**Pneumatic needle gripper for limp, porous goods**

**Who needs it and why**
- Machine builders who automate the handling of cloth, fleece and foam. Suction leaks through these goods, and jaws crease them.
- They fit the gripper into their own machines, so it must suit their mounts and air supply.

**What it must do**
- Pick and hold up to 0.5 kg of cloth, not always evenly shared between the needles.
- Toughest goods: each needle needs 8 N, available at 6 bar. Light cloth: 3 N each, at 3 bar.
- Needle depth settable from zero to at least 6 mm with hand tools.
- Needles fully inside when withdrawn; in or out within 0.1 s.

**Fit**
- At most 185 mm long, 42 mm wide and 62 mm high above the picking face, without hose fittings and with needles withdrawn. At most 350 g.
- Top mount: four M4 threads on a 20 mm square. Back mount: two M5 threads, one above the other, 29 mm apart, the upper 13 mm below the top.
- Two M5 air ports on one face, for ISO 16030 fittings. No hoses to moving parts.
- A clear passage straight down the middle for the buyer's 9 mm ejector or sensor.
- Room for a position switch, which the buyer may add.

**Environment and service**
- Filtered air at 3 to 7 bar, 5 to 60 °C, much lint.
- Worn needles are changed at the machine without opening an air seal.

**Volume, cost and making**
- 500 a year.
- Factory cost up to €180.
- We are a small milling and turning shop that sends its anodising out. Tooling is limited to €3,000 in all, which rules out moulds and casting dies. One fitter assembles with bench tools.

**Design reasoning**

**What the goods ask of the needles**

An upright needle lets cloth slide off, so the needles must slant, and from two opposite sides, so that each group stops the cloth from leaving the other. I take five needles a side. That makes the load case 40 N per side at 6 bar and 15 N at 3 bar. The weight is small, but one needle may carry all of it, 5 N.

**Thirty degrees**

I aim for 7 mm of depth and withdraw the tips 0.5 mm into the sole. At 30° to the sole this takes 7.5 / sin 30° = 15 mm of stroke. At 45° it would take only 10.6 mm, but even with barrel and stop screw shortened to suit, the end of the stop screw would stand about 66 mm high, over the 62 mm limit. At 30° the highest point is 56.2 mm.

The two lower rows cross 2.3 mm under the sole. Neighbouring needles from opposite sides stand 2.5 mm apart across the gripper, which leaves 1.0 mm between their faces. All stay outside the centre passage.

**Two cylinders, pointing outward**

One upright cylinder with links could drive both groups. It would need a hollow rod to keep the passage free, and sliding links that run in lint. Two slanted cylinders need no links. The price is that the sides are not synchronised.

Each cylinder could push its needles in line. The barrel would then start behind the needle holder, about 50 mm out along the arm, and would need a frame and an air line to reach it. I seat the barrel on the body instead, with its rod pointing outward. An L-shaped carrier on the rod reaches back under the barrel and holds the needles. Pulling the rod in drives them out through the sole.

**The bore pays for the offset**

The needles' mean line lies 14.8 mm below the rod. Two PTFE guide rings, one in the cylinder head and one at the rear of the piston, take this moment. They stand 10.1 mm apart as the tips enter and 24.1 mm apart at full depth.

With a 13 mm bore and a 6 mm rod, the pull at 6 bar is 0.6 × π/4 × (13² − 6²) = 62.7 N, or some 55 N after an estimated 7 N of seal drag. At a friction of 0.08 the rings take 2 × 0.08 × 14.8 / 10.1 = 23% of the needle force, which leaves 45 N at entry and 50 N at full depth. A 12 mm bore would leave 36 N. A sixth needle a side would ask for 48 N. So 13 mm and five needles belong together.

The carrier hangs on the rod by one M3 screw. At 7 bar the needles can push with 60 N, a moment of 60 × 14.8 = 890 N mm. The rod's edge lies at least 2.5 mm from its centre, so moment and pull together need 890 / 2.5 + 60 = 416 N of preload; an M3 screw gives about 5 mm² × 400 MPa = 2,000 N. Acetal carriers would be lighter, but plastic creeps under a clamped screw at 60 °C, so they are aluminium.

**A sole that needs no grease**

The needles slide in 1.8 mm holes in a PTFE foot, which also keep the carriers from turning. PTFE runs dry in lint, but it creeps. So the foot is a cap over an aluminium tongue on the body. Its two screws tighten on the tongue, and their heads only peg the foot. PTFE also shrinks much more than aluminium in the cold, so the pocket has 0.1 mm of play; whether this is enough at 5 °C is to be tested.

The needles are hardened 420 stainless, 1.5 mm thick. With 5 N a millimetre short of one tip, some 15 mm from its support, the stress is 5 × cos 30° × 15 / 0.33 = 197 MPa, far below the roughly 1,300 MPa at which this steel yields when hardened.

**Air inside the metal**

Hoses to the cylinders would catch cloth, so 2 mm drillings in the body split each port's air to both sides. Both circuits pass in front of the centre passage and leave the back free for the M5 threads. The air enters each barrel through its rear face, where stock cylinders of this size have no ports, so I make the cylinders. At 300 mm/s the two pistons displace 80 cm³/s, which is 25 m/s in the shared drilling.

A magnet in the piston and a slot along the barrel take the buyer's switch. Nothing electric is supplied.

**Depth by screw**

An M6 stop screw in each carrier meets the barrel's front face. One turn changes the depth by 1 × sin 30° = 0.5 mm, and a thin nut locks it. Outward, a polyurethane washer on the piston meets the cylinder head. The stop screws of the two sides are set separately.

**Made for 500 a year**

The tooling limit rules out die casting the body and moulding the foot; both are milled. The barrel's ears and switch slot would cost much milling, so they come from an extruded profile. Its section is solid, which keeps the die simple, and the bore is machined and hard anodised. A year uses only about 35 m, so one run will last for years. Heads, pistons, rods, needles and stop screws are turned. Both carriers are one part, turned half round. Seals, guide rings, magnets, circlips and standard fasteners are bought.

**Assembly and service**

The piston is riveted to its rod and goes into the barrel; the head follows and a circlip holds it. Each cylinder is then set on its dowels and transfer seals, screwed to the body and leak tested at 7 bar. The foot goes on next. The carriers, with needles bonded in and stop screws fitted, slide in along the arms, and one screw each joins them to the rods.

Needle service undoes that same screw while a spanner holds the rod's flats. The carrier comes off with its five needles and no air seal is opened. The depth must be set again on a new carrier.

**Check against the brief**

- **8 N a needle at 6 bar:** met by calculation, 45 / 5 = 9 N at the worst point. It needs 5.5 bar or more. Drag and friction are to be tested.
- **3 N a needle at 3 bar:** met by calculation, about 20 / 5 = 4 N. Tough goods are out of reach at this pressure.
- **0.5 kg:** met for needle strength; grip in each cloth is to be tested.
- **Depth, 0 to 6 mm:** met, 0 to 7 mm.
- **Needles inside when withdrawn:** met, by 0.5 mm.
- **0.1 s:** to be tested; 15 mm at 300 mm/s takes 0.05 s.
- **Length, 185 mm:** met, 167 mm with rods and stop screws fully out.
- **Width, 42 mm:** met, 37 mm over the carriers. They stand 1 mm proud of the back face, so a back bracket must stay between them or be relieved.
- **Height, 62 mm:** met, 56.2 mm. At the deepest setting the stop screws rise 0.2 mm above the top face, about 80 mm from the centre, so a long adapter plate needs relief there.
- **Mass, 350 g:** met. I aimed for 289 g; an estimate by pieces gives about 315 g, with aluminium carriers as part of the price.
- **Mounts and ports:** met, as specified.
- **Passage for 9 mm:** met, 10.5 mm.
- **No hoses to moving parts:** met.
- **Switch:** slot and magnet are there; switching is to be tested.
- **5 to 60 °C and lint:** to be tested, above all seal drag and the foot's fit when cold, and wear of the guides.
- **Needle change:** met, one screw a side, if the buyer's mount leaves room. The carrier slides out about 29 mm along its arm before its long needles are free, and so rises some 15 mm. The space above the top face must therefore be open from about 55 mm off centre outwards.
- **€180 and the €3,000 tooling limit:** not costed. The profile barrels, the shared carrier and the absence of moulds and casting dies serve them. Before release, the pieces and assembly must be priced at 500 a year, and the profile's die and the needles' gauge plate added up against the tooling limit.

design.py (build123d, millimetres) builds the pieces and their assembly, and ends with product, the parts list, where each made piece names the folder of its shop programs. Its other words: bodies: what moves as one, the first standing still; joins: how the copies of a body hold; joints: a tree, each at 0 in the pose drawn; after: joints that move first; holds_by: the pair that keeps a setting, or hand, or load; flexible: thin and springy; stops: copies that meet at the end of a range; order: each copy with the way it comes from, and how far; show: about six seconds of the product at work; stands: false if it is held, hung or bolted down; mounted: what a wall, door or bench holds; set: formed after fitting; yearly: how many are made in a year; spec: the ratings, loads, sizes and flows of such a product; drives: what moves each axis; tools: tool points with their payload; tolerances: datums, sizes and fits that matter, by piece.

FILE: design.py
"""Pneumatic needle gripper: two inclined cylinders, ten crossing needles, a centre hole."""

from math import cos, pi, radians, sin, sqrt, tan

from build123d import *


# The gripper's own frame has its origin in the middle of the sole. Each arm is measured from there:
# s runs along the rod, outward and upward, and t square to it, upward.
ANGLE = 30  # needles to the sole
STROKE = 15
DEPTH = 7  # of the tips under the sole, at full stroke
ROD_T = 15
BREAK = 0.5  # chamfer on outside edges
LEAD = 0.3  # lead-in on small bores and shaft ends
POINT = 140  # angle of the drills
PITCH = {2.5: 0.45, 3: 0.5, 4: 0.7, 5: 0.8, 6: 1}
TAP_RUNOUT = 1.6  # pitches of drilled hole under a thread
# A thread's depth counts to the tip of its bottoming tap, whose last 2 pitches cut no full thread.
SIN, COS = sin(radians(ANGLE)), cos(radians(ANGLE))

# Body
HEIGHT = 56
WIDTH = 35
TOP_LENGTH = 31
HIP_LENGTH = 39.5
FLANK_S = 24
WAIST_T = 27
TOP_RADIUS = 1
CENTRE_HOLE = 10.5
TOP_THREAD, TOP_PITCH = 4, 20
TOP_THREAD_DEPTH = 8
BACK_THREAD, BACK_PITCH, BACK_LOW = 5, 29, 14
BACK_THREAD_DEPTH = 9  # 7.4 of full thread
PORT_THREAD, PORT_CHAMFER = 5, 0.2
PORT_DEPTH = 6.5  # 4.9 of full thread, for the 4 mm stud of an ISO 16030 M5 fitting
PORT_X, PORT_1_Z, PORT_2_Z = 7.5, 16.9, 13.2
NOTCH_WIDTH, NOTCH_T, NOTCH_RADIUS = 11, 29.3, 3.2  # room for the barrel's rail
TONGUE_LENGTH, TONGUE_WIDTH, TONGUE_RADIUS, TONGUE_END = 27, 16, 3.5, 1.5  # carries the foot
TONGUE_PLAY = 0.1
NEEDLE_WAY = 1.9
DOWEL, DOWEL_LENGTH, DOWEL_PITCH, DOWEL_T = 2, 6, 15, 19.3  # set each barrel true to the needle guides
DOWEL_DEPTH, DOWEL_PILOT, DOWEL_PILOT_DEPTH, DOWEL_SLIP = 3.6, 1.9, 4.2, 2.1

# Air ways
GALLERY = 2
REAR_FEED_T, ROD_FEED_T = 11.5, 5.3  # where the air crosses from flank to barrel
JUNCTION_1_Y, JUNCTION_2_Y = -11.5, -8  # both circuits pass in front of the centre hole, clear of the back mount
OVERRUN = 0.6  # of a gallery past the one that it meets
TRANSFER_RING = (3, 1)  # bore, cord
TRANSFER_SEAT, TRANSFER_DEPTH = 5.2, 0.8
SPOT, SPOT_DEPTH, JIG_POINT = 2.6, 0.8, 118  # a stub drill cuts the seat on which each slanted gallery starts
AIR_WAY, AIR_WAY_LENGTH, CROSS_HOLE, CROSS_Z = 2.2, 25.6, 1.5, 24.2  # in the barrel's wall
BALL, BALL_SEAT, BALL_DEPTH = 2.5, 2.45, 2  # in a reamed seat; shuts the cross hole
BALL_PILOT, BALL_PILOT_DEPTH = 2.3, 2.6

# Foot
FOOT_LENGTH, FOOT_HEIGHT, FOOT_RADIUS = 37.5, 8.5, 1
SOLE = 1.2  # under the tongue
GUIDE = 1.8
EXIT_TRIM, EXIT_TRIM_BACK, EXIT_TRIM_DEPTH = 1.5, 1.6, 1  # blunts the feather edge of each oval exit
FOOT_THREAD, FOOT_SCREW_LENGTH, FOOT_SCREW_Z = 2.5, 8, 4.5
PEG_HOLE = 4.6  # each screw seats on the tongue and its head pegs the foot, so that no PTFE is clamped

# Barrel: z runs from its rear face along the rod, y up from the rod
BARREL_LENGTH = 32
BARREL_WIDTH, BARREL_UNDER, BARREL_OVER = 21, 13, 7.2
EAR_SPAN, EAR_HEIGHT, EAR_RADIUS = 32, 7.6, 1.5
EAR_ROOT_UNDER, EAR_ROOT_OVER, EAR_ROOT_X = 5, 4.4, 11.5
PROFILE_RADIUS, SLOT_RADIUS = 0.8, 0.4
RAIL_WIDTH, RAIL_TOP = 7.6, 13.7
SLOT_MOUTH, SLOT_FLOOR = 4, 9.5
SLOT_WIDTH, SLOT_LIP = 5.2, 1.3
BARREL_THREAD, BARREL_SCREW_PITCH, BARREL_SCREW_LENGTH = 3, 22, 35
BARREL_SCREW_HOLE, BARREL_COUNTERBORE, BARREL_COUNTERBORE_DEPTH = 3.4, 6, 1.7  # the heads lie flush
BARREL_THREAD_DEPTH = 6.6  # 5.6 of full thread, for a screw that enters 4.7
LIGHTENING, LIGHTENING_DEPTH, LIGHTENING_PITCH, LIGHTENING_Y = 5.6, 29, 13.2, -9.2  # two blind holes that the flank covers
BORE, BORE_FLOOR = 13, 1.5
HEAD_SEAT, HEAD_SEAT_Z = 13.5, 23.3  # the piston seal passes the cross hole untouched here
CLIP_BORE, CLIP_BORE_Z = 14, 29  # the head seal passes the circlip's groove untouched here
CLIP_GROOVE, CLIP_GROOVE_WIDTH, CLIP_THICKNESS, CLIP_EDGE = 14.6, 1.1, 1, 0.9  # DIN 472, 14 x 1, which goes in 6.2 clear round the rod
CLIP_PLAY = 0.1  # between head and groove
SEAL_LEAD, SEAL_LEAD_ANGLE = 0.25, 30  # each step of the bore is such a ramp

# Piston, head and rod. Each of piston and head has a seal and a PTFE guide ring, and the two guide rings lie outermost
GUIDE_RING, GUIDE_RING_WIDTH, GUIDE_RING_GAP = 1, 2.5, 0.8  # split rings, cut from strip
GUIDE_GROOVE_WIDTH, RING_GROOVE_WIDTH, LAND, LAND_BREAK = 2.6, 1.8, 0.6, 0.2
LAND_PLAY = 0.3  # no metal rubs on bore or rod
GLAND = 1.35  # squeezes the cord of a sliding seal by a tenth
PISTON_RING, PISTON_PLAY = (10, 1.5), 0.08  # the play of its guide ring, before the bore is anodised
MAGNET, MAGNET_BORE, MAGNET_LENGTH, MAGNET_PLAY = 9, 6, 2, 0.1  # trips a cylinder switch in the barrel's slot
BUFFER, BUFFER_BORE, BUFFER_LENGTH = 10, 5.8, 0.5  # grips the rod, and ends the withdrawal
STUB, STUB_PLAY, RIVET_HEAD, RIVET_HEIGHT = 3.5, 0.02, 5, 0.7  # centres the piston, and is riveted over it
HEAD_PLAY, RIM_PLAY, NOSE, NOSE_LENGTH = 0.08, 0.1, 10.5, 1.6
HEAD_RING, HEAD_GROOVE, HEAD_GROOVE_WIDTH, HEAD_GROOVE_Z = (11.5, 1), 11.9, 1.4, 3.2
ROD_RING = (6, 1.5)
ROD, ROD_PLAY = 6, 0.05
ROD_STANDOUT = 3.5  # at the end of the piercing stroke
ROD_FLATS, ROD_FLATS_LENGTH = 5, 3
ROD_THREAD, ROD_THREAD_DEPTH, ROD_SCREW_LENGTH = 3, 7, 10

# Carrier: z runs outward from the flange's inner face, y up from the rod
CARRIER_WIDTH, TRAY_LENGTH, FLANGE = 37, 34, 5.5
TRAY_UNDER, TRAY_FLOOR, TRAY_TOP = -19, -13.5, -8.5
POCKET_WIDTH, POCKET_RADIUS = 24, 3.5
BLEND = 0.5  # round the pocket's floor, and where the rails meet the flange
FLANGE_WIDTH, FLANGE_TOP, FLANGE_RADIUS = 21, 5, 3
SHOULDER_OUTER, SHOULDER_INNER = -4.5, -2.7
FLANGE_BEVEL = 1.8  # lies level, and keeps the flange under the top face
ROD_SCREW_HOLE, ROD_SCREW_HEAD, ROD_SCREW_SINK = 3.2, 6.72, 0.2

# Needles
NEEDLE, NEEDLE_POINT, NEEDLE_TIP = 1.5, 4.5, 0.1
NEEDLE_SEAT, NEEDLE_SEAT_DEPTH = 1.55, 9
LOW_T, HIGH_T = -2, 3.5
HIGH_ROW = (16, -13.5)  # across the carrier; the other carrier's needles pass between these
LOW_ROW = (*HIGH_ROW, 11)

# Stop screw
STOP_Y = -9.5
STOP_THREAD, STOP_LENGTH, STOP_HEAD, STOP_CHAMFER = 6, 27.3, 7, 0.7
STOP_RELIEF, STOP_RELIEF_WIDTH = 4.6, 1.5
STOP_SOCKET, STOP_SOCKET_DEPTH, STOP_PILOT, STOP_PILOT_DEPTH = 3, 3, 3.1, 3.6
NUT_FLATS, NUT_HEIGHT = 10, 3  # ISO 4035 M6
NUT_TURNS = (0, -15)

# Sizes that follow
BEVEL_S = FOOT_HEIGHT / SIN  # the foot's bevels meet the body's lower walls, which lie at t = 0
FOOT_SCREW_X = (TONGUE_LENGTH - TONGUE_PLAY) / 2
FRONT_S = FLANK_S + BARREL_LENGTH
FLANGE_S = FRONT_S + ROD_STANDOUT + STROKE
LEAD_SLOPE = tan(radians(SEAL_LEAD_ANGLE))
RING_Z = LAND + RING_GROOVE_WIDTH / 2  # from the face that piston and head turn to each other
GUIDE_RING_Z = 2 * LAND + RING_GROOVE_WIDTH + GUIDE_GROOVE_WIDTH / 2
PISTON_LENGTH = HEAD_LENGTH = 3 * LAND + RING_GROOVE_WIDTH + GUIDE_GROOVE_WIDTH
PISTON_GROOVE, PISTON_GUIDE_GROOVE = BORE - 2 * GLAND, BORE - PISTON_PLAY - 2 * GUIDE_RING
ROD_GROOVE, ROD_GUIDE_GROOVE = ROD - ROD_PLAY + 2 * GLAND, ROD + 2 * GUIDE_RING
HUB_LENGTH = PISTON_LENGTH - MAGNET_LENGTH - MAGNET_PLAY
RIVET_TAIL = round(RIVET_HEIGHT * (RIVET_HEAD / (STUB - STUB_PLAY)) ** 2, 1)  # stands past the hub before it is riveted
CLIP_GROOVE_Z = BARREL_LENGTH - CLIP_EDGE - CLIP_GROOVE_WIDTH
HEAD_Z = CLIP_GROOVE_Z - CLIP_PLAY - HEAD_LENGTH
HEAD_S = FLANK_S + HEAD_Z
PISTON_S = HEAD_S - BUFFER_LENGTH  # its rod side, with the buffer resting on the head's nose
ROD_LENGTH = FLANGE_S - PISTON_S
HEEL_S = FLANGE_S - TRAY_LENGTH + NEEDLE_SEAT_DEPTH
SEAT_S = FLANK_S - TRANSFER_DEPTH
BALL_T = ROD_T - BARREL_UNDER + BALL_DEPTH - sqrt(BALL**2 - BALL_PILOT**2) / 2  # pressed down to the end of its seat
COUNTERSINK = ROD_SCREW_HEAD + 2 * ROD_SCREW_SINK
STOP_TURNS = STROKE / PITCH[STOP_THREAD]
SHORT_NEEDLE, LONG_NEEDLE = (round(HEEL_S - STROKE + (DEPTH + t * COS) / SIN, 1) for t in (LOW_T, HIGH_T))

UP = (Align.CENTER, Align.CENTER, Align.MIN)
DOWN = (Align.CENTER, Align.CENTER, Align.MAX)
RIGHT = Plane((0, 0, 0), x_dir=(0, 1, 0), z_dir=(COS, 0, SIN)).location  # x across the arm, y = t, z = s
LEFT = Rot(0, 0, 180) * RIGHT
ARMS = (RIGHT, LEFT)


def on_arms(spots, s):
    """Places at s on the right arm and then on the left, for spots given as (across, t)."""
    return [arm * Pos(across, t, s) for arm in ARMS for across, t in spots]


def front_view(s, t):
    """x and z of a point on the right arm."""
    return s * COS - t * SIN, s * SIN + t * COS


def both_sides(half):
    """A closed outline from its right half, counter-clockwise; a corner is (x, y) or (x, y, radius)."""
    return [*half, *[(-x, *rest) for x, *rest in reversed(half)]]


def rounded(corners):
    """A sketch of an outline, with the radii that its corners name."""
    with BuildSketch() as outline:
        Polygon(*[corner[:2] for corner in corners], align=None)
        for x, y, radius in (corner for corner in corners if len(corner) == 3):
            fillet(outline.vertices().sort_by_distance((x, y, 0))[0], radius)
    return outline.sketch


def turned(profile):
    """A solid of revolution about z from (radius, z) points."""
    with BuildPart() as solid:
        with BuildSketch(Plane.XZ):
            Polygon(*profile, align=None)
        revolve(axis=Axis.Z)
    return solid.part


def cone_depth(diameter, angle=POINT):
    return diameter / 2 / tan(radians(angle / 2))


def drilling(diameter, depth, mouth=0, point=POINT):
    """The room of a drilled hole from z = 0 down, with the drill's point and a chamfer at its mouth."""
    r = diameter / 2
    top = [(r + mouth, 0), (r, -mouth)] if mouth else [(r, 0)]
    return turned([(0, 0), *top, (r, -depth), (0, -depth - cone_depth(diameter, point))])


def core(thread):
    return round(thread - PITCH[thread], 2)


def core_depth(thread, depth):
    return round(depth + TAP_RUNOUT * PITCH[thread], 1)


def tapping(thread, depth, mouth=LEAD):
    """The room of a blind tapped hole from z = 0 down."""
    r, inner, floor = thread / 2, core(thread) / 2, core_depth(thread, depth)
    return turned([(0, 0), (r + mouth, 0), (r, -mouth), (r, -depth), (inner, -depth), (inner, -floor), (0, -floor - cone_depth(2 * inner))])


def circuit(feed_t, port_z, junction_y):
    """One air circuit in the body: two slanted legs from the flanks that meet beside the centre hole, and the
    port's own drilling, which runs into one of them. Gives each leg as (mouth, junction), and the y of that meeting."""
    x, z = front_view(SEAT_S, feed_t)
    share = (x - PORT_X) / x
    junction = Vector(0, junction_y, z + (port_z - z) / share)
    return [(Vector(side * x, 0, z), junction) for side in (1, -1)], junction_y * share


WITHDRAW_LEGS, WITHDRAW_Y = circuit(REAR_FEED_T, PORT_1_Z, JUNCTION_1_Y)
PIERCE_LEGS, PIERCE_Y = circuit(ROD_FEED_T, PORT_2_Z, JUNCTION_2_Y)
PORTS = [(-PORT_X, PORT_1_Z, WITHDRAW_Y + OVERRUN), (PORT_X, PORT_2_Z, PIERCE_Y + OVERRUN)]  # x, z, and the y where it ends
FEEDS = [(0, REAR_FEED_T), (0, ROD_FEED_T)]
EARS = [(side * BARREL_SCREW_PITCH / 2, ROD_T) for side in (1, -1)]
DOWELS = [(side * DOWEL_PITCH / 2, DOWEL_T) for side in (1, -1)]
LIGHTENINGS = [(side * LIGHTENING_PITCH / 2, LIGHTENING_Y) for side in (1, -1)]
INNER_CHAMFERS = [(0, ROD_SCREW_HOLE, ROD_THREAD + 2 * LEAD), (STOP_Y, STOP_THREAD, STOP_THREAD + 2 * LEAD)]  # on the flange: y, hole, mouth
ROD_AXIS, STOP_AXIS = [(0, ROD_T)], [(0, ROD_T + STOP_Y)]
LOW_NEEDLES = [(across, LOW_T) for across in LOW_ROW]
HIGH_NEEDLES = [(across, HIGH_T) for across in HIGH_ROW]
EXIT_TRIMS = [(side * (EXIT_TRIM_BACK - t / SIN), side * across) for side in (1, -1) for across, t in LOW_NEEDLES + HIGH_NEEDLES]
BACK_HOLES = (BACK_LOW, BACK_LOW + BACK_PITCH)
FOOT_SCREWS = [Rot(0, 0, turn) * Pos(0, 0, FOOT_SCREW_Z) * Rot(0, 90, 0) for turn in (0, 180)]  # z points out of an end

BODY_OUTLINE = both_sides([
    front_view(BEVEL_S, 0),
    (HIP_LENGTH / 2, HIP_LENGTH / 2 * SIN / COS),
    (HIP_LENGTH / 2, (FLANK_S - HIP_LENGTH / 2 * COS) / SIN),
    front_view(FLANK_S, WAIST_T),
    (TOP_LENGTH / 2, (WAIST_T + TOP_LENGTH / 2 * SIN) / COS),
    (TOP_LENGTH / 2, HEIGHT, TOP_RADIUS),
])
FOOT_OUTLINE = both_sides([
    (FOOT_LENGTH / 2, 0, FOOT_RADIUS),
    (FOOT_LENGTH / 2, (BEVEL_S - FOOT_LENGTH / 2 * COS) / SIN),
    front_view(BEVEL_S, 0),
])
BARREL_OUTLINE = both_sides([
    (BARREL_WIDTH / 2, -BARREL_UNDER, PROFILE_RADIUS),
    (BARREL_WIDTH / 2, -EAR_ROOT_UNDER, PROFILE_RADIUS),
    (EAR_SPAN / 2, -EAR_HEIGHT / 2, EAR_RADIUS),
    (EAR_SPAN / 2, EAR_HEIGHT / 2, EAR_RADIUS),
    (EAR_ROOT_X, EAR_ROOT_OVER, PROFILE_RADIUS),
    (BARREL_WIDTH / 2, BARREL_OVER, PROFILE_RADIUS),
    (RAIL_WIDTH / 2, BARREL_OVER, SLOT_RADIUS),
    (RAIL_WIDTH / 2, RAIL_TOP, PROFILE_RADIUS),
    (SLOT_MOUTH / 2, RAIL_TOP, SLOT_RADIUS),
    (SLOT_MOUTH / 2, RAIL_TOP - SLOT_LIP),
    (SLOT_WIDTH / 2, RAIL_TOP - SLOT_LIP, SLOT_RADIUS),
    (SLOT_WIDTH / 2, SLOT_FLOOR, SLOT_RADIUS),
])
HEAD_OUTLINE = [  # (radius, z); the cone under its rim seats on the barrel's upper ramp
    (NOSE / 2 - LEAD, 0), (NOSE / 2, LEAD), (NOSE / 2, NOSE_LENGTH),
    ((HEAD_SEAT - HEAD_PLAY) / 2 - LEAD, NOSE_LENGTH), ((HEAD_SEAT - HEAD_PLAY) / 2, NOSE_LENGTH + LEAD),
    *[(d / 2, CLIP_BORE_Z - HEAD_Z - (CLIP_BORE - d) / 2 / LEAD_SLOPE) for d in (HEAD_SEAT - HEAD_PLAY, CLIP_BORE - RIM_PLAY)],
    ((CLIP_BORE - RIM_PLAY) / 2, HEAD_LENGTH),
]
FLANGE_OUTLINE = both_sides([
    (CARRIER_WIDTH / 2, TRAY_UNDER),
    (CARRIER_WIDTH / 2, SHOULDER_OUTER, FLANGE_RADIUS),
    (FLANGE_WIDTH / 2, SHOULDER_INNER, FLANGE_RADIUS),
    (FLANGE_WIDTH / 2, FLANGE_TOP, FLANGE_RADIUS),
])


def make_body():
    with BuildPart() as body:
        extrude(Plane.XZ * rounded(BODY_OUTLINE), amount=WIDTH / 2, both=True)
        broad_faces = body.faces().filter_by(Axis.Y)
        chamfer(broad_faces.edges().filter_by(lambda edge: edge.center().Z > FOOT_HEIGHT + BREAK), BREAK)
        # Tongue for the foot
        with BuildSketch(Plane.XY.offset(TONGUE_END)):
            RectangleRounded(TONGUE_LENGTH - TONGUE_PLAY, TONGUE_WIDTH - TONGUE_PLAY, TONGUE_RADIUS)
        extrude(amount=FOOT_HEIGHT - TONGUE_END)
        chamfer(body.faces().sort_by(Axis.Z)[0].edges(), BREAK)
        with Locations(FOOT_SCREWS[0]):
            Cylinder(FOOT_THREAD / 2, TONGUE_LENGTH, mode=Mode.SUBTRACT)
        # Centre hole and top mount: 4 x M4 on a 20 mm square
        with Locations((0, 0, HEIGHT)):
            CounterSinkHole(CENTRE_HOLE / 2, CENTRE_HOLE / 2 + LEAD, counter_sink_angle=90)
            with GridLocations(TOP_PITCH, TOP_PITCH, 2, 2):
                add(tapping(TOP_THREAD, TOP_THREAD_DEPTH), mode=Mode.SUBTRACT)
        with Locations((0, 0, TONGUE_END)):
            Cone(CENTRE_HOLE / 2 + BREAK, CENTRE_HOLE / 2, BREAK, align=UP, mode=Mode.SUBTRACT)
        # Back mount: 2 x M5, 29 mm apart
        with Locations(*[Pos(0, WIDTH / 2, z) * Rot(-90, 0, 0) for z in BACK_HOLES]):
            add(tapping(BACK_THREAD, BACK_THREAD_DEPTH), mode=Mode.SUBTRACT)
        # Air ports: M5, for fittings that seal on the face
        for x, z, end in PORTS:
            with Locations(Pos(x, -WIDTH / 2, z) * Rot(90, 0, 0)):
                add(tapping(PORT_THREAD, PORT_DEPTH, PORT_CHAMFER), mode=Mode.SUBTRACT)
                add(drilling(GALLERY, WIDTH / 2 + end), mode=Mode.SUBTRACT)
        # Flanks: rail notch, barrel threads, dowel holes, ways of the upper needles, seats of the transfer rings
        with BuildSketch(*on_arms([(0, NOTCH_T - NOTCH_WIDTH / 2)], FLANK_S)):
            RectangleRounded(NOTCH_WIDTH, NOTCH_WIDTH, NOTCH_RADIUS)
        extrude(amount=BARREL_LENGTH, mode=Mode.SUBTRACT)
        with Locations(*on_arms(EARS, FLANK_S)):
            add(tapping(BARREL_THREAD, BARREL_THREAD_DEPTH), mode=Mode.SUBTRACT)
        with Locations(*on_arms(DOWELS, FLANK_S)):
            add(drilling(DOWEL_PILOT, DOWEL_PILOT_DEPTH, LEAD), mode=Mode.SUBTRACT)
            Cylinder(DOWEL / 2, DOWEL_DEPTH, align=DOWN, mode=Mode.SUBTRACT)
        with Locations(*on_arms(HIGH_NEEDLES, FLANK_S)):
            add(drilling(NEEDLE_WAY, FLANK_S - HIGH_T), mode=Mode.SUBTRACT)
        with Locations(*on_arms(FEEDS, SEAT_S)):
            Cylinder(TRANSFER_SEAT / 2, TRANSFER_DEPTH, align=UP, mode=Mode.SUBTRACT)
        # Galleries
        for mouth, junction in WITHDRAW_LEGS + PIERCE_LEGS:
            with Locations(Plane(mouth, z_dir=mouth - junction).location):
                add(drilling(GALLERY, (mouth - junction).length + OVERRUN, point=JIG_POINT), mode=Mode.SUBTRACT)
                with Locations((0, 0, SPOT_DEPTH)):
                    add(drilling(SPOT, 2 * SPOT_DEPTH, point=JIG_POINT), mode=Mode.SUBTRACT)
    return body.part


def make_foot():
    with BuildPart() as foot:
        extrude(Plane.XZ * rounded(FOOT_OUTLINE), amount=WIDTH / 2, both=True)
        with BuildSketch(Plane.YZ):
            with Locations((-WIDTH / 2, 0), (WIDTH / 2, 0)):
                RegularPolygon(LEAD, 4)
        extrude(amount=FOOT_LENGTH, both=True, mode=Mode.SUBTRACT)
        # Pocket for the body's tongue
        with BuildSketch(Plane.XY.offset(SOLE)):
            RectangleRounded(TONGUE_LENGTH, TONGUE_WIDTH, TONGUE_RADIUS - LEAD)
        extrude(amount=FOOT_HEIGHT, mode=Mode.SUBTRACT)
        chamfer(foot.faces().sort_by(Axis.Z)[-1].inner_wires()[0].edges(), LEAD)
        Hole(CENTRE_HOLE / 2)
        with Locations(FOOT_SCREWS[0]):
            Hole(PEG_HOLE / 2)
        with Locations(*on_arms(LOW_NEEDLES + HIGH_NEEDLES, BEVEL_S)):
            Cylinder(GUIDE / 2, FOOT_LENGTH, align=DOWN, mode=Mode.SUBTRACT)
        with Locations(*EXIT_TRIMS):
            Cylinder(EXIT_TRIM / 2, EXIT_TRIM_DEPTH, align=UP, mode=Mode.SUBTRACT)
    return foot.part


def make_barrel():
    lead_length = SEAL_LEAD / LEAD_SLOPE
    clip_top = CLIP_GROOVE_Z + CLIP_GROOVE_WIDTH
    with BuildPart() as barrel:
        extrude(rounded(BARREL_OUTLINE), amount=BARREL_LENGTH, dir=(0, 0, 1))
        # Bore, head seat and circlip groove, with a ramp for each seal
        add(turned([
            (0, BORE_FLOOR), (BORE / 2, BORE_FLOOR), (BORE / 2, HEAD_SEAT_Z - lead_length), (HEAD_SEAT / 2, HEAD_SEAT_Z),
            (HEAD_SEAT / 2, CLIP_BORE_Z - lead_length), (CLIP_BORE / 2, CLIP_BORE_Z), (CLIP_BORE / 2, CLIP_GROOVE_Z),
            (CLIP_GROOVE / 2, CLIP_GROOVE_Z), (CLIP_GROOVE / 2, clip_top), (CLIP_BORE / 2, clip_top),
            (CLIP_BORE / 2, BARREL_LENGTH - lead_length), (CLIP_BORE / 2 + SEAL_LEAD, BARREL_LENGTH), (0, BARREL_LENGTH),
        ]), mode=Mode.SUBTRACT)
        with Locations(*[(x, 0, BARREL_LENGTH) for x, _ in EARS]):
            CounterBoreHole(BARREL_SCREW_HOLE / 2, BARREL_COUNTERBORE / 2, BARREL_COUNTERBORE_DEPTH)
        with Locations(*[Pos(x, t - ROD_T, 0) * Rot(180, 0, 0) for x, t in DOWELS]):
            add(drilling(DOWEL_SLIP, DOWEL_LENGTH / 2, LEAD), mode=Mode.SUBTRACT)
        with Locations(*[Pos(x, y, 0) * Rot(180, 0, 0) for x, y in LIGHTENINGS]):
            add(drilling(LIGHTENING, LIGHTENING_DEPTH), mode=Mode.SUBTRACT)
        # Air to the rear of the piston, and along the wall and across to its rod side
        with Locations((0, REAR_FEED_T - ROD_T, 0)):
            Cylinder(AIR_WAY / 2, BORE_FLOOR, align=UP, mode=Mode.SUBTRACT)
        with Locations(Pos(0, ROD_FEED_T - ROD_T, 0) * Rot(180, 0, 0)):
            add(drilling(AIR_WAY, AIR_WAY_LENGTH), mode=Mode.SUBTRACT)
        with Locations(Pos(0, -BARREL_UNDER, CROSS_Z) * Rot(90, 0, 0)):
            Cylinder(CROSS_HOLE / 2, BARREL_UNDER, align=DOWN, mode=Mode.SUBTRACT)
            add(drilling(BALL_PILOT, BALL_PILOT_DEPTH, LEAD), mode=Mode.SUBTRACT)
            Cylinder(BALL_SEAT / 2, BALL_DEPTH, align=DOWN, mode=Mode.SUBTRACT)
    return barrel.part


def make_piston():
    """z = 0 is its rod side"""
    with BuildPart() as piston:
        Cylinder((BORE - LAND_PLAY) / 2, PISTON_LENGTH, align=DOWN)
        chamfer(piston.edges().filter_by(GeomType.CIRCLE), LAND_BREAK)
        CounterSinkHole(STUB / 2, STUB / 2 + LEAD, counter_sink_angle=90)
        with Locations((0, 0, -HUB_LENGTH)):
            Cylinder((MAGNET + MAGNET_PLAY) / 2, PISTON_LENGTH, align=DOWN, mode=Mode.SUBTRACT)
        with BuildSketch(Plane.XZ):
            for root, width, z in ((PISTON_GROOVE, RING_GROOVE_WIDTH, RING_Z), (PISTON_GUIDE_GROOVE, GUIDE_GROOVE_WIDTH, GUIDE_RING_Z)):
                with Locations((root / 2, -z)):
                    Rectangle(BORE / 2, width, align=(Align.MIN, Align.CENTER))
        revolve(axis=Axis.Z, mode=Mode.SUBTRACT)
    return piston.part


def make_head():
    """Shuts the bore and guides the rod; the guide ring stands outside the rod seal and keeps lint off it.
    z = 0 is the end of its nose"""
    with BuildPart() as head:
        add(turned([(0, 0), *HEAD_OUTLINE, (0, HEAD_LENGTH)]))
        Hole((ROD + LAND_PLAY) / 2)
        ends = head.faces().sort_by(Axis.Z)
        chamfer(ends[0].inner_wires()[0].edges() + ends[-1].inner_wires()[0].edges(), LAND_BREAK)
        with BuildSketch(Plane.XZ):
            with Locations((HEAD_GROOVE / 2, HEAD_GROOVE_Z)):
                Rectangle(HEAD_SEAT / 2, HEAD_GROOVE_WIDTH, align=(Align.MIN, Align.CENTER))
            for root, width, z in ((ROD_GROOVE, RING_GROOVE_WIDTH, RING_Z), (ROD_GUIDE_GROOVE, GUIDE_GROOVE_WIDTH, GUIDE_RING_Z)):
                with Locations((0, z)):
                    Rectangle(root / 2, width, align=(Align.MIN, Align.CENTER))
        revolve(axis=Axis.Z, mode=Mode.SUBTRACT)
    return head.part


def make_rod(riveted=True):
    """z = 0 is the shoulder that the piston is riveted against."""
    ramp = (ROD - ROD_FLATS) / 2 / LEAD_SLOPE
    flat_z = ROD_LENGTH - ROD_FLATS_LENGTH
    with BuildPart() as rod:
        Cylinder((ROD - ROD_PLAY) / 2, ROD_LENGTH, align=UP)
        chamfer(rod.edges().sort_by(Axis.Z)[-1], LEAD)
        # Stub for the piston
        Cylinder((STUB - STUB_PLAY) / 2, HUB_LENGTH, align=DOWN)
        with Locations((0, 0, -HUB_LENGTH)):
            if riveted:
                Cylinder(RIVET_HEAD / 2, RIVET_HEIGHT, align=DOWN)
            else:
                Cylinder((STUB - STUB_PLAY) / 2, RIVET_TAIL, align=DOWN)
        chamfer(rod.edges().sort_by(Axis.Z)[0], LEAD)
        with Locations((0, 0, ROD_LENGTH)):
            add(tapping(ROD_THREAD, ROD_THREAD_DEPTH), mode=Mode.SUBTRACT)
        # Spanner flats, which end in ramps for the rod seal
        with BuildSketch(Plane.XZ):
            Polygon((ROD_FLATS / 2, ROD_LENGTH), (ROD_FLATS / 2, flat_z), (ROD / 2, flat_z - ramp), (ROD / 2, ROD_LENGTH), align=None)
            mirror(about=Plane.YZ)
        extrude(amount=ROD, both=True, mode=Mode.SUBTRACT)
    return rod.part


def make_carrier():
    with BuildPart() as carrier:
        extrude(rounded(FLANGE_OUTLINE), amount=FLANGE, dir=(0, 0, 1))
        with BuildSketch(Plane.YZ):
            Polygon((FLANGE_TOP, FLANGE - FLANGE_BEVEL * COS / SIN), (FLANGE_TOP, FLANGE), (FLANGE_TOP - FLANGE_BEVEL, FLANGE), align=None)
        extrude(amount=FLANGE_WIDTH, both=True, mode=Mode.SUBTRACT)
        # Tray, pocketed to pass the barrel
        with Locations((0, (TRAY_UNDER + TRAY_TOP) / 2, 0)):
            Box(CARRIER_WIDTH, TRAY_TOP - TRAY_UNDER, TRAY_LENGTH, align=DOWN)
        fillet(carrier.edges().filter_by(Axis.X).sort_by_distance((0, TRAY_TOP, 0))[0], BLEND)
        with BuildPart(mode=Mode.SUBTRACT) as pocket:
            with BuildSketch(Plane.XZ.offset(-TRAY_FLOOR)):
                RectangleRounded(POCKET_WIDTH, 2 * TRAY_LENGTH, POCKET_RADIUS, align=(Align.CENTER, Align.MAX))
            extrude(amount=TRAY_FLOOR)
            fillet(pocket.faces().sort_by(Axis.Y)[0].edges(), BLEND)
        # Chamfers on the rails, which run out short of the flange
        run_outs = [Pos(side * (POCKET_WIDTH / 2 - BREAK), TRAY_TOP, -POCKET_RADIUS) for side in (1, -1)]
        with BuildSketch(*run_outs):
            Polygon((-2 * BREAK, 0), (0, -2 * BREAK), (2 * BREAK, 0), align=None)
        extrude(amount=-TRAY_LENGTH, mode=Mode.SUBTRACT)
        with Locations(*[place * Rot(-90, 0, 0) for place in run_outs]):
            Cone(0, 2 * BREAK, 2 * BREAK, align=DOWN, mode=Mode.SUBTRACT)
        # The rod screw clamps the flange to the rod's end; the stop screw runs in the flange's own thread
        with Locations((0, 0, FLANGE)):
            CounterSinkHole(ROD_SCREW_HOLE / 2, COUNTERSINK / 2, counter_sink_angle=90)
            with Locations((0, STOP_Y)):
                CounterSinkHole(STOP_THREAD / 2, STOP_THREAD / 2 + LEAD, counter_sink_angle=90)
        for y, hole, mouth in INNER_CHAMFERS:
            with Locations((0, y, 0)):
                Cone(mouth / 2, hole / 2, cone_depth(mouth - hole, JIG_POINT), align=UP, mode=Mode.SUBTRACT)
        with Locations(*[Pos(x, t - ROD_T, -TRAY_LENGTH) * Rot(180, 0, 0) for x, t in LOW_NEEDLES + HIGH_NEEDLES]):
            add(drilling(NEEDLE_SEAT, NEEDLE_SEAT_DEPTH, LEAD), mode=Mode.SUBTRACT)
    return carrier.part


def needle(length):
    """Its heel is at z = 0, its point down."""
    with BuildPart() as pin:
        with BuildSketch(Plane.XZ):
            Polygon((0, 0), (NEEDLE / 2, 0), (NEEDLE / 2, NEEDLE_POINT - length), (NEEDLE_TIP / 2, -length), (0, -length), align=None)
        revolve(axis=Axis.Z)
    return pin.part


def make_short_needle():
    return needle(SHORT_NEEDLE)


def make_long_needle():
    return needle(LONG_NEEDLE)


def make_stop_screw():
    """z = 0 is the face that meets the barrel."""
    with BuildPart() as screw:
        Cylinder(STOP_HEAD / 2, ROD_STANDOUT, align=UP)
        chamfer(screw.edges().sort_by(Axis.Z)[0], LEAD)
        Cylinder(STOP_RELIEF / 2, STOP_LENGTH, align=UP)
        with Locations((0, 0, STOP_LENGTH)):
            Cylinder(STOP_THREAD / 2, STOP_LENGTH - ROD_STANDOUT - STOP_RELIEF_WIDTH, align=DOWN)
            chamfer(screw.edges().sort_by(Axis.Z)[-1], STOP_CHAMFER)
            add(drilling(STOP_PILOT, STOP_PILOT_DEPTH), mode=Mode.SUBTRACT)
        with BuildSketch(Plane.XY.offset(STOP_LENGTH)):
            RegularPolygon(STOP_SOCKET / 2, 6, major_radius=False)
        extrude(amount=-STOP_SOCKET_DEPTH, mode=Mode.SUBTRACT)
    return screw.part


# Bought parts, to their standards' sizes


def cap_screw(thread, length, head, key):
    with BuildPart() as screw:
        Cylinder(head / 2, thread, align=UP)
        Cylinder(thread / 2, length, align=DOWN)
        ends = screw.edges().sort_by(Axis.Z)
        chamfer([ends[0], ends[-1]], thread / 10)
        with BuildSketch(Plane.XY.offset(thread)):
            RegularPolygon(key / 2, 6, major_radius=False)
        extrude(amount=-thread * 0.55, mode=Mode.SUBTRACT)
    return screw.part


def make_barrel_screw():
    head, height, rim, crown, key = 5.7, 1.65, 0.25, 2.4, 2
    with BuildPart() as screw:
        with BuildSketch(Plane.XZ):
            with BuildLine():
                Polyline((crown / 2, height), (0, height), (0, 0), (head / 2, 0), (head / 2, rim))
                RadiusArc((head / 2, rim), (crown / 2, height), -BARREL_THREAD)
            make_face()
        revolve(axis=Axis.Z)
        Cylinder(BARREL_THREAD / 2, BARREL_SCREW_LENGTH, align=DOWN)
        chamfer(screw.edges().sort_by(Axis.Z)[0], LEAD)
        with BuildSketch(Plane.XY.offset(height)):
            RegularPolygon(key / 2, 6, major_radius=False)
        extrude(amount=-1.1, mode=Mode.SUBTRACT)
    return screw.part


def make_foot_screw():
    return cap_screw(FOOT_THREAD, FOOT_SCREW_LENGTH, head=4.5, key=2)


def make_rod_screw():
    with BuildPart() as screw:
        Cone(ROD_THREAD / 2, ROD_SCREW_HEAD / 2, (ROD_SCREW_HEAD - ROD_THREAD) / 2, align=DOWN)
        Cylinder(ROD_THREAD / 2, ROD_SCREW_LENGTH, align=DOWN)
        chamfer(screw.edges().sort_by(Axis.Z)[0], LEAD)
        with BuildSketch():
            RegularPolygon(1, 6, major_radius=False)
        extrude(amount=-1.3, mode=Mode.SUBTRACT)
    return screw.part


def make_lock_nut():
    r, corner = NUT_FLATS / 2, 0.6
    with BuildPart() as nut:
        with BuildSketch():
            RegularPolygon(r, 6, major_radius=False)
            Circle(STOP_THREAD / 2, mode=Mode.SUBTRACT)
        extrude(amount=NUT_HEIGHT)
        add(turned([(0, 0), (r, 0), (r + 1, corner), (r + 1, NUT_HEIGHT - corner), (r, NUT_HEIGHT), (0, NUT_HEIGHT)]), mode=Mode.INTERSECT)
    return nut.part


def make_circlip():
    band, lug_depth, lug, eye, gap = 1.9, 3.7, 1.7, 0.85, 1.5
    with BuildPart() as clip:
        with BuildSketch():
            Circle(CLIP_GROOVE / 2)
            Circle(CLIP_GROOVE / 2 - band, mode=Mode.SUBTRACT)
            with PolarLocations(CLIP_GROOVE / 2 - lug_depth + lug, 2, start_angle=55, angular_range=140):
                Circle(lug)
                Circle(eye, mode=Mode.SUBTRACT)
            Rectangle(2 * gap, CLIP_GROOVE, align=(Align.CENTER, Align.MIN), mode=Mode.SUBTRACT)
        extrude(amount=CLIP_THICKNESS)
    return clip.part


def guide_ring(bore):
    with BuildPart() as ring:
        with BuildSketch():
            Circle(bore / 2 + GUIDE_RING)
            Circle(bore / 2, mode=Mode.SUBTRACT)
            Rectangle(bore, GUIDE_RING_GAP, align=(Align.MIN, Align.CENTER), mode=Mode.SUBTRACT)
        extrude(amount=GUIDE_RING_WIDTH / 2, both=True)
    return ring.part


def washer(outside, bore, length):
    with BuildPart() as ring:
        Cylinder(outside / 2, length, align=UP)
        Hole(bore / 2)
    return ring.part


def make_dowel():
    with BuildPart() as pin:
        Cylinder(DOWEL / 2, DOWEL_LENGTH, align=UP)
        chamfer(pin.edges().filter_by(GeomType.CIRCLE), DOWEL / 10)
    return pin.part


def o_ring(bore, cord):
    with BuildPart() as ring:
        Torus((bore + cord) / 2, cord / 2)
    return ring.part


def make_ball_plug():
    with BuildPart() as ball:
        Sphere(BALL / 2)
    return ball.part

if __name__ == "__main__":
    barrel, piston, head, rod, carrier = make_barrel(), make_piston(), make_head(), make_rod(), make_carrier()
    short_needle, long_needle, stop_screw = make_short_needle(), make_long_needle(), make_stop_screw()
    barrel_screw, foot_screw, rod_screw, lock_nut = make_barrel_screw(), make_foot_screw(), make_rod_screw(), make_lock_nut()
    circlip, ball_plug, dowel = make_circlip(), make_ball_plug(), make_dowel()
    piston_guide, rod_guide = guide_ring(PISTON_GUIDE_GROOVE), guide_ring(ROD)
    magnet, buffer = washer(MAGNET, MAGNET_BORE, MAGNET_LENGTH), washer(BUFFER, BUFFER_BORE, BUFFER_LENGTH)
    piston_seal, head_seal, rod_seal, transfer_seal = (o_ring(*size) for size in (PISTON_RING, HEAD_RING, ROD_RING, TRANSFER_RING))
    assembly = Compound(children=[
        make_body(),  # Body-1
        make_foot(),  # Foot-1
        *[place * Pos(0, 0, FOOT_SCREW_X) * foot_screw for place in FOOT_SCREWS],  # Foot screw
        *[place * transfer_seal for place in on_arms(FEEDS, SEAT_S + TRANSFER_DEPTH / 2)],  # Transfer seal
        *[place * dowel for place in on_arms(DOWELS, FLANK_S - DOWEL_DEPTH)],  # Dowel
        *[place * barrel for place in on_arms(ROD_AXIS, FLANK_S)],  # Cylinder barrel
        *[place * ball_plug for place in on_arms([(0, BALL_T)], FLANK_S + CROSS_Z)],  # Ball plug
        *[place * barrel_screw for place in on_arms(EARS, FRONT_S - BARREL_COUNTERBORE_DEPTH)],  # Barrel screw
        *[place * head for place in on_arms(ROD_AXIS, HEAD_S)],  # Cylinder head
        *[place * head_seal for place in on_arms(ROD_AXIS, HEAD_S + HEAD_GROOVE_Z)],  # Head seal
        *[place * rod_seal for place in on_arms(ROD_AXIS, HEAD_S + RING_Z)],  # Rod seal
        *[place * rod_guide for place in on_arms(ROD_AXIS, HEAD_S + GUIDE_RING_Z)],  # Rod guide ring
        *[place * circlip for place in on_arms(ROD_AXIS, FLANK_S + CLIP_GROOVE_Z)],  # Circlip
        *[place * piston for place in on_arms(ROD_AXIS, PISTON_S)],  # Piston
        *[place * piston_seal for place in on_arms(ROD_AXIS, PISTON_S - RING_Z)],  # Piston seal
        *[place * piston_guide for place in on_arms(ROD_AXIS, PISTON_S - GUIDE_RING_Z)],  # Piston guide ring
        *[place * magnet for place in on_arms(ROD_AXIS, PISTON_S - HUB_LENGTH - MAGNET_LENGTH)],  # Piston magnet
        *[place * buffer for place in on_arms(ROD_AXIS, PISTON_S)],  # Buffer
        *[place * rod for place in on_arms(ROD_AXIS, PISTON_S)],  # Piston rod
        *[place * carrier for place in on_arms(ROD_AXIS, FLANGE_S)],  # Needle carrier
        *[place * rod_screw for place in on_arms(ROD_AXIS, FLANGE_S + FLANGE - ROD_SCREW_SINK)],  # Rod screw
        *[place * short_needle for place in on_arms(LOW_NEEDLES, HEEL_S)],  # Short needle
        *[place * long_needle for place in on_arms(HIGH_NEEDLES, HEEL_S)],  # Long needle
        *[place * stop_screw for place in on_arms(STOP_AXIS, FRONT_S)],  # Stop screw
        *[place * Rot(0, 0, turn) * lock_nut for place, turn in zip(on_arms(STOP_AXIS, FLANGE_S + FLANGE), NUT_TURNS)],  # Lock nut
    ])

SIDES = {"right": 1, "left": 2}  # the number of that side's copies


def copies(piece, side, each=1):
    """The names of one side's copies of a piece."""
    return [f"{piece}-{(SIDES[side] - 1) * each + k + 1}" for k in range(each)]


def copy(piece, side):
    return copies(piece, side)[0]


def needles(side):
    return copies("Short needle", side, len(LOW_ROW)) + copies("Long needle", side, len(HIGH_ROW))


def point(side, s, t=ROD_T, across=0):
    return list(on_arms([(across, t)], s)[SIDES[side] - 1].position)


def way(side, along=1, up=0):
    """A direction on that arm: along s, and up along t."""
    x, z = front_view(along, up)
    return [x if side == "right" else -x, 0, z]


def cylinder_steps(side):
    out, back = way(side), way(side, -1)
    return [
        {"group": f"{side} piston", "steps": [
            {"put": [copy("Piston rod", side)]},
            {"put": [copy("Buffer", side)], "from": back, "travel": 8},
            {"put": [copy("Piston", side)], "from": back, "travel": 8},
            {"put": [copy("Piston magnet", side)], "from": back, "travel": 8},
            {"put": [copy("Piston seal", side)], "from": back, "travel": 8},
            {"put": [copy("Piston guide ring", side)], "from": back, "travel": 8}]},
        {"group": f"{side} head", "steps": [
            {"put": [copy("Cylinder head", side)]},
            {"put": [copy("Rod seal", side)], "from": back, "travel": 8},
            {"put": [copy("Rod guide ring", side)], "from": out, "travel": 8},
            {"put": [copy("Head seal", side)], "from": back, "travel": 8}]},
        {"group": f"{side} cylinder", "steps": [
            {"put": [copy("Cylinder barrel", side)]},
            {"put": [copy("Ball plug", side)], "from": way(side, 0, -1), "travel": 6},
            {"put": [f"@{side} piston"], "from": out, "travel": 20},
            {"put": [f"@{side} head"], "from": out, "travel": 32},
            {"put": [copy("Circlip", side)], "from": out, "travel": 25}]},
        {"put": copies("Dowel", side, 2), "from": out, "travel": 15},
        {"put": copies("Transfer seal", side, 2), "from": out, "travel": 15},
        {"put": [f"@{side} cylinder"], "from": out, "travel": 20},
        {"put": copies("Barrel screw", side, 2), "from": out, "travel": 60},
    ]


def carrier_steps(side):
    out, back = way(side), way(side, -1)
    return [
        {"group": f"{side} carrier", "steps": [
            {"put": [copy("Needle carrier", side)]},
            {"put": [copy("Stop screw", side)], "from": back, "travel": 45},
            {"put": [copy("Lock nut", side)], "from": out, "travel": 8},
            {"put": needles(side), "from": back, "travel": 12}]},
        {"put": [f"@{side} carrier"], "from": out, "travel": 85},
        {"put": [copy("Rod screw", side)], "from": out, "travel": 15},
    ]


def both(joint, value):
    return {f"{side} {joint}": value for side in SIDES}


def ring_name(size):
    return "ORING {}x{}".format(*size)


def port(number):
    x, z, _ = PORTS[number - 1]
    return [x, 1 - WIDTH / 2, z]


# Supply: air at 3 to 7 bar from one outside 5/2 valve, whose throttles set the speed; there is nothing electric.
# Port 1 -> upper galleries -> behind both pistons: the rods push out and the needles withdraw, 72 N each at 6 bar.
# Port 2 -> lower galleries -> barrel walls -> rod sides: the rods pull in and the needles pierce, 55 N each at 6 bar.
# The needles work 15 mm off the rod and load the guide rings (friction 0.08), which leaves them 45 N as they enter and
# 50 N at full depth. The force goes with the pressure: tough goods (40 N) take 5.5 bar or more, and 3 bar gives light cloth 20 N.
USUAL_BAR, MOST_BAR = 6, 7
SEAL_DRAG = 7  # N, of piston seal and rod seal, greased
THRUST, PEAK_THRUST = (int(bar / 10 * pi / 4 * (BORE**2 - ROD**2)) for bar in (USUAL_BAR, MOST_BAR))
PIERCING, PEAK_PIERCING = THRUST - SEAL_DRAG, PEAK_THRUST - SEAL_DRAG

product = {
    "name": "Pneumatic needle gripper",
    "yearly": 500,
    "pieces": {
        "Body": {"folder": "body", "material": "aluminium 6061-T6", "finish": "#b3b0a2 anodised aluminium"},
        "Foot": {"folder": "foot", "material": "PTFE", "finish": "white plastic"},
        # Made, since the air enters by its rear face, where stock cylinders of this size have no ports
        "Cylinder barrel": {"folder": "barrel", "material": "aluminium 6063-T6", "finish": "#c6c4bc hard anodised aluminium"},
        "Cylinder head": {"folder": "head", "material": "aluminium 6061-T6", "finish": "anodised aluminium"},
        "Piston": {"folder": "piston", "material": "aluminium 6061-T6", "finish": "aluminium"},
        "Piston rod": {"folder": "rod", "material": "stainless steel 304", "finish": "#b0ab9e stainless steel", "set": True},
        # With its five needles, the spare part
        "Needle carrier": {"folder": "carrier", "material": "aluminium 6061-T6", "finish": "#1e1c1f anodised aluminium",
                           "threads": [{"male": False, "d": STOP_THREAD, "pitch": PITCH[STOP_THREAD], "from": [0, STOP_Y, FLANGE], "to": [0, STOP_Y, 0]}]},
        "Short needle": {"folder": "short_needle", "material": "stainless steel 420", "finish": "#8e8a82 stainless steel"},
        "Long needle": {"folder": "long_needle", "material": "stainless steel 420", "finish": "#8e8a82 stainless steel"},
        "Stop screw": {"folder": "stop_screw", "material": "stainless steel 303", "finish": "#8e8a82 stainless steel",
                       "threads": [{"male": True, "d": STOP_THREAD, "pitch": PITCH[STOP_THREAD], "from": [0, 0, STOP_LENGTH], "to": [0, 0, ROD_STANDOUT + STOP_RELIEF_WIDTH]}]},
        "Lock nut": {"bought": f"ISO4035 M{STOP_THREAD}", "finish": "zinc steel"},
        "Barrel screw": {"bought": f"ISO7380 M{BARREL_THREAD}x{BARREL_SCREW_LENGTH}", "finish": "zinc steel"},
        "Foot screw": {"bought": f"ISO4762 M{FOOT_THREAD}x{FOOT_SCREW_LENGTH}", "finish": "zinc steel"},
        "Rod screw": {"bought": f"ISO10642 M{ROD_THREAD}x{ROD_SCREW_LENGTH}", "finish": "zinc steel"},
        "Circlip": {"bought": f"circlip for bores DIN 472 {CLIP_BORE}x{CLIP_THICKNESS}", "material": "spring steel", "finish": "blackened steel", "grams": 0.5, "flexible": True},
        "Piston guide ring": {"bought": f"split guide ring, filled PTFE, {BORE - 2 * GUIDE_RING}x{BORE}x{GUIDE_RING_WIDTH}", "material": "PTFE", "finish": "brown plastic", "grams": 0.2, "flexible": True},
        "Rod guide ring": {"bought": f"split guide ring, filled PTFE, {ROD}x{ROD_GUIDE_GROOVE}x{GUIDE_RING_WIDTH}", "material": "PTFE", "finish": "brown plastic", "grams": 0.1, "flexible": True},
        "Piston magnet": {"bought": f"ring magnet NdFeB N42, axial, {MAGNET}x{MAGNET_BORE}x{MAGNET_LENGTH}", "finish": "nickel", "grams": 0.5},
        "Buffer": {"bought": f"polyurethane washer {BUFFER_BORE}x{BUFFER}x{BUFFER_LENGTH}", "material": "TPU", "finish": "yellow plastic", "grams": 0.03},
        "Dowel": {"bought": f"ISO2338 {DOWEL}x{DOWEL_LENGTH}"},
        "Ball plug": {"bought": f"BALL {BALL}"},
        "Piston seal": {"bought": ring_name(PISTON_RING), "material": "rubber NBR"},
        "Head seal": {"bought": ring_name(HEAD_RING), "material": "rubber NBR"},
        "Rod seal": {"bought": ring_name(ROD_RING), "material": "rubber NBR"},
        "Transfer seal": {"bought": ring_name(TRANSFER_RING), "material": "rubber NBR"},
    },
    "bodies": {
        "frame": ["Body-1"],
        **{f"{side} carrier": [copy(piece, side) for piece in ("Needle carrier", "Piston rod", "Piston", "Piston seal", "Piston guide ring", "Piston magnet", "Buffer", "Rod screw")] + needles(side) for side in SIDES},
        **{f"{side} stop screw": [copy("Stop screw", side)] for side in SIDES},
        **{f"{side} lock nut": [copy("Lock nut", side)] for side in SIDES},
    },
    "joins": [
        # Retaining compound, cured in a gauge plate; the floor of its hole takes each needle's thrust
        *[[pin, copy("Needle carrier", side), "glue"] for side in SIDES for pin in needles(side)],
        *[[copy("Piston rod", side), copy("Piston", side), "stake"] for side in SIDES],  # with retaining compound, which seals the stub
        *[[copy("Piston magnet", side), copy("Piston", side), "glue"] for side in SIDES],
        *[[pin, "Body-1", "press"] for side in SIDES for pin in copies("Dowel", side, 2)],  # m6 in H7, tapped in, and shut in by the barrel
        *[[copy("Ball plug", side), copy("Cylinder barrel", side), "press"] for side in SIDES],
        *[[copy("Circlip", side), copy("Cylinder barrel", side), "snap"] for side in SIDES],
    ],
    # The stop screws stand wound right in, at depth zero: each is wound out, and its nut run down again, before its slide can move.
    # Any depth between can be set, 0.5 mm a turn, with the nut slackened first; "after" names only the deepest
    "joints": [
        *[{"name": f"{side} slide", "type": "slide", "on": "frame", "moves": f"{side} carrier", "at": point(side, HEAD_S), "axis": way(side, -1),
           "range": [0, STROKE], "after": {f"{side} stop": 360 * STOP_TURNS, f"{side} lock": 360 * STOP_TURNS}} for side in SIDES],
        *[{"name": f"{side} stop", "type": "screw", "on": f"{side} carrier", "moves": f"{side} stop screw", "at": point(side, FLANGE_S, ROD_T + STOP_Y), "axis": way(side),
           "pitch": PITCH[STOP_THREAD], "range": [0, 360 * STOP_TURNS], "holds_by": [copy("Lock nut", side), copy("Needle carrier", side)]} for side in SIDES],
        *[{"name": f"{side} lock", "type": "screw", "on": f"{side} stop screw", "moves": f"{side} lock nut", "at": point(side, FLANGE_S + FLANGE, ROD_T + STOP_Y), "axis": way(side, -1),
           "pitch": PITCH[STOP_THREAD], "range": [0, 360 * STOP_TURNS], "after": {f"{side} stop": 360 * STOP_TURNS},
           "holds_by": [copy("Lock nut", side), copy("Needle carrier", side)]} for side in SIDES],
    ],
    "stops": [
        *[{"joint": f"{side} slide", "at": 0, "between": [copy("Buffer", side), copy("Cylinder head", side)]} for side in SIDES],
        *[{"joint": f"{side} slide", "at": STROKE, "between": [copy("Stop screw", side), copy("Cylinder barrel", side)]} for side in SIDES],
    ],
    # Rated in the piercing direction, the weaker, after the seals' drag; the speed is an estimate.
    "drives": [{"joint": f"{side} slide", "by": [copy("Cylinder barrel", side), copy("Piston", side)], "rated": PIERCING, "peak": PEAK_PIERCING, "speed": 300, "brake": False} for side in SIDES],
    "tools": [{"on": needles(side)[0], "at": point(side, HEEL_S - SHORT_NEEDLE, LOW_T, LOW_ROW[0]), "payload_kg": 0.5} for side in SIDES],
    "order": [
        {"put": ["Body-1"]},
        *[step for side in SIDES for step in cylinder_steps(side)],
        {"put": ["Foot-1"], "from": [0, 0, -1], "travel": 12},
        {"put": ["Foot screw-1"], "from": [1, 0, 0], "travel": 15},
        {"put": ["Foot screw-2"], "from": [-1, 0, 0], "travel": 15},
        *[step for side in SIDES for step in carrier_steps(side)],
    ],
    "show": [
        {"move": both("stop", 360 * STOP_TURNS), "seconds": 1.2},
        {"move": both("lock", 360 * STOP_TURNS), "seconds": 1},
        {"move": both("slide", STROKE), "seconds": 0.8},
        {"move": both("slide", STROKE), "seconds": 0.8},
        {"move": both("slide", 0), "seconds": 0.8},
        {"move": both("slide", STROKE), "seconds": 0.8},
        {"move": both("slide", 0), "seconds": 0.8},
    ],
    "tolerances": {
        "Cylinder barrel": {"general": "ISO 2768-mK", "features": [{"at": [BORE / 2, 0, BARREL_LENGTH / 2], "size": "H7", "ra": 0.4}]},
        "Piston": {"general": "ISO 2768-fH", "features": [
            {"at": [PISTON_GROOVE / 2, 0, -RING_Z], "size": "h8", "ra": 0.8}, {"at": [PISTON_GUIDE_GROOVE / 2, 0, -GUIDE_RING_Z], "size": "h8"}]},
        "Cylinder head": {"general": "ISO 2768-fH", "features": [
            {"at": [ROD_GROOVE / 2, 0, RING_Z], "size": "H8", "ra": 0.8}, {"at": [ROD_GUIDE_GROOVE / 2, 0, GUIDE_RING_Z], "size": "H8"},
            {"at": [HEAD_GROOVE / 2, 0, HEAD_GROOVE_Z], "size": "h9"}]},
        "Piston rod": {"general": "ISO 2768-mK", "features": [{"at": [0, (ROD - ROD_PLAY) / 2, ROD_LENGTH / 2], "size": "h7", "ra": 0.4}]},
    },
    "stands": False,
    "mounted": ["Body-1"],
    "spec": {
        "grams": 289,
        "size": [None, CARRIER_WIDTH, HEIGHT],
        "celsius": [5, 60],
        "mates": [["Body-1", f"holes {TOP_PITCH}"], ["Body-1", f"M{TOP_THREAD}"], ["Body-1", f"M{PORT_THREAD}"]],
        "work": [{"drive": f"{side} slide", "by": "fluid", "out": f"{side} slide", "travel": STROKE, "newtons": 40, "rated": PIERCING} for side in SIDES],
        "loads": [*[{"in": copy("Cylinder barrel", side), "bar": MOST_BAR} for side in SIDES], *[{"joint": f"{side} slide", "newtons": PEAK_THRUST} for side in SIDES]],
        "flows": [flow for side in SIDES for flow in (
            {"of": "air", "bar": MOST_BAR, "in": port(1), "out": point(side, FLANK_S + BORE_FLOOR + 1), "bore": CROSS_HOLE},
            {"of": "air", "bar": MOST_BAR, "in": port(2), "out": point(side, FLANK_S + CROSS_Z, ROD_T - (HEAD_SEAT + NOSE) / 4), "bore": CROSS_HOLE - LEAD})],
    },
}
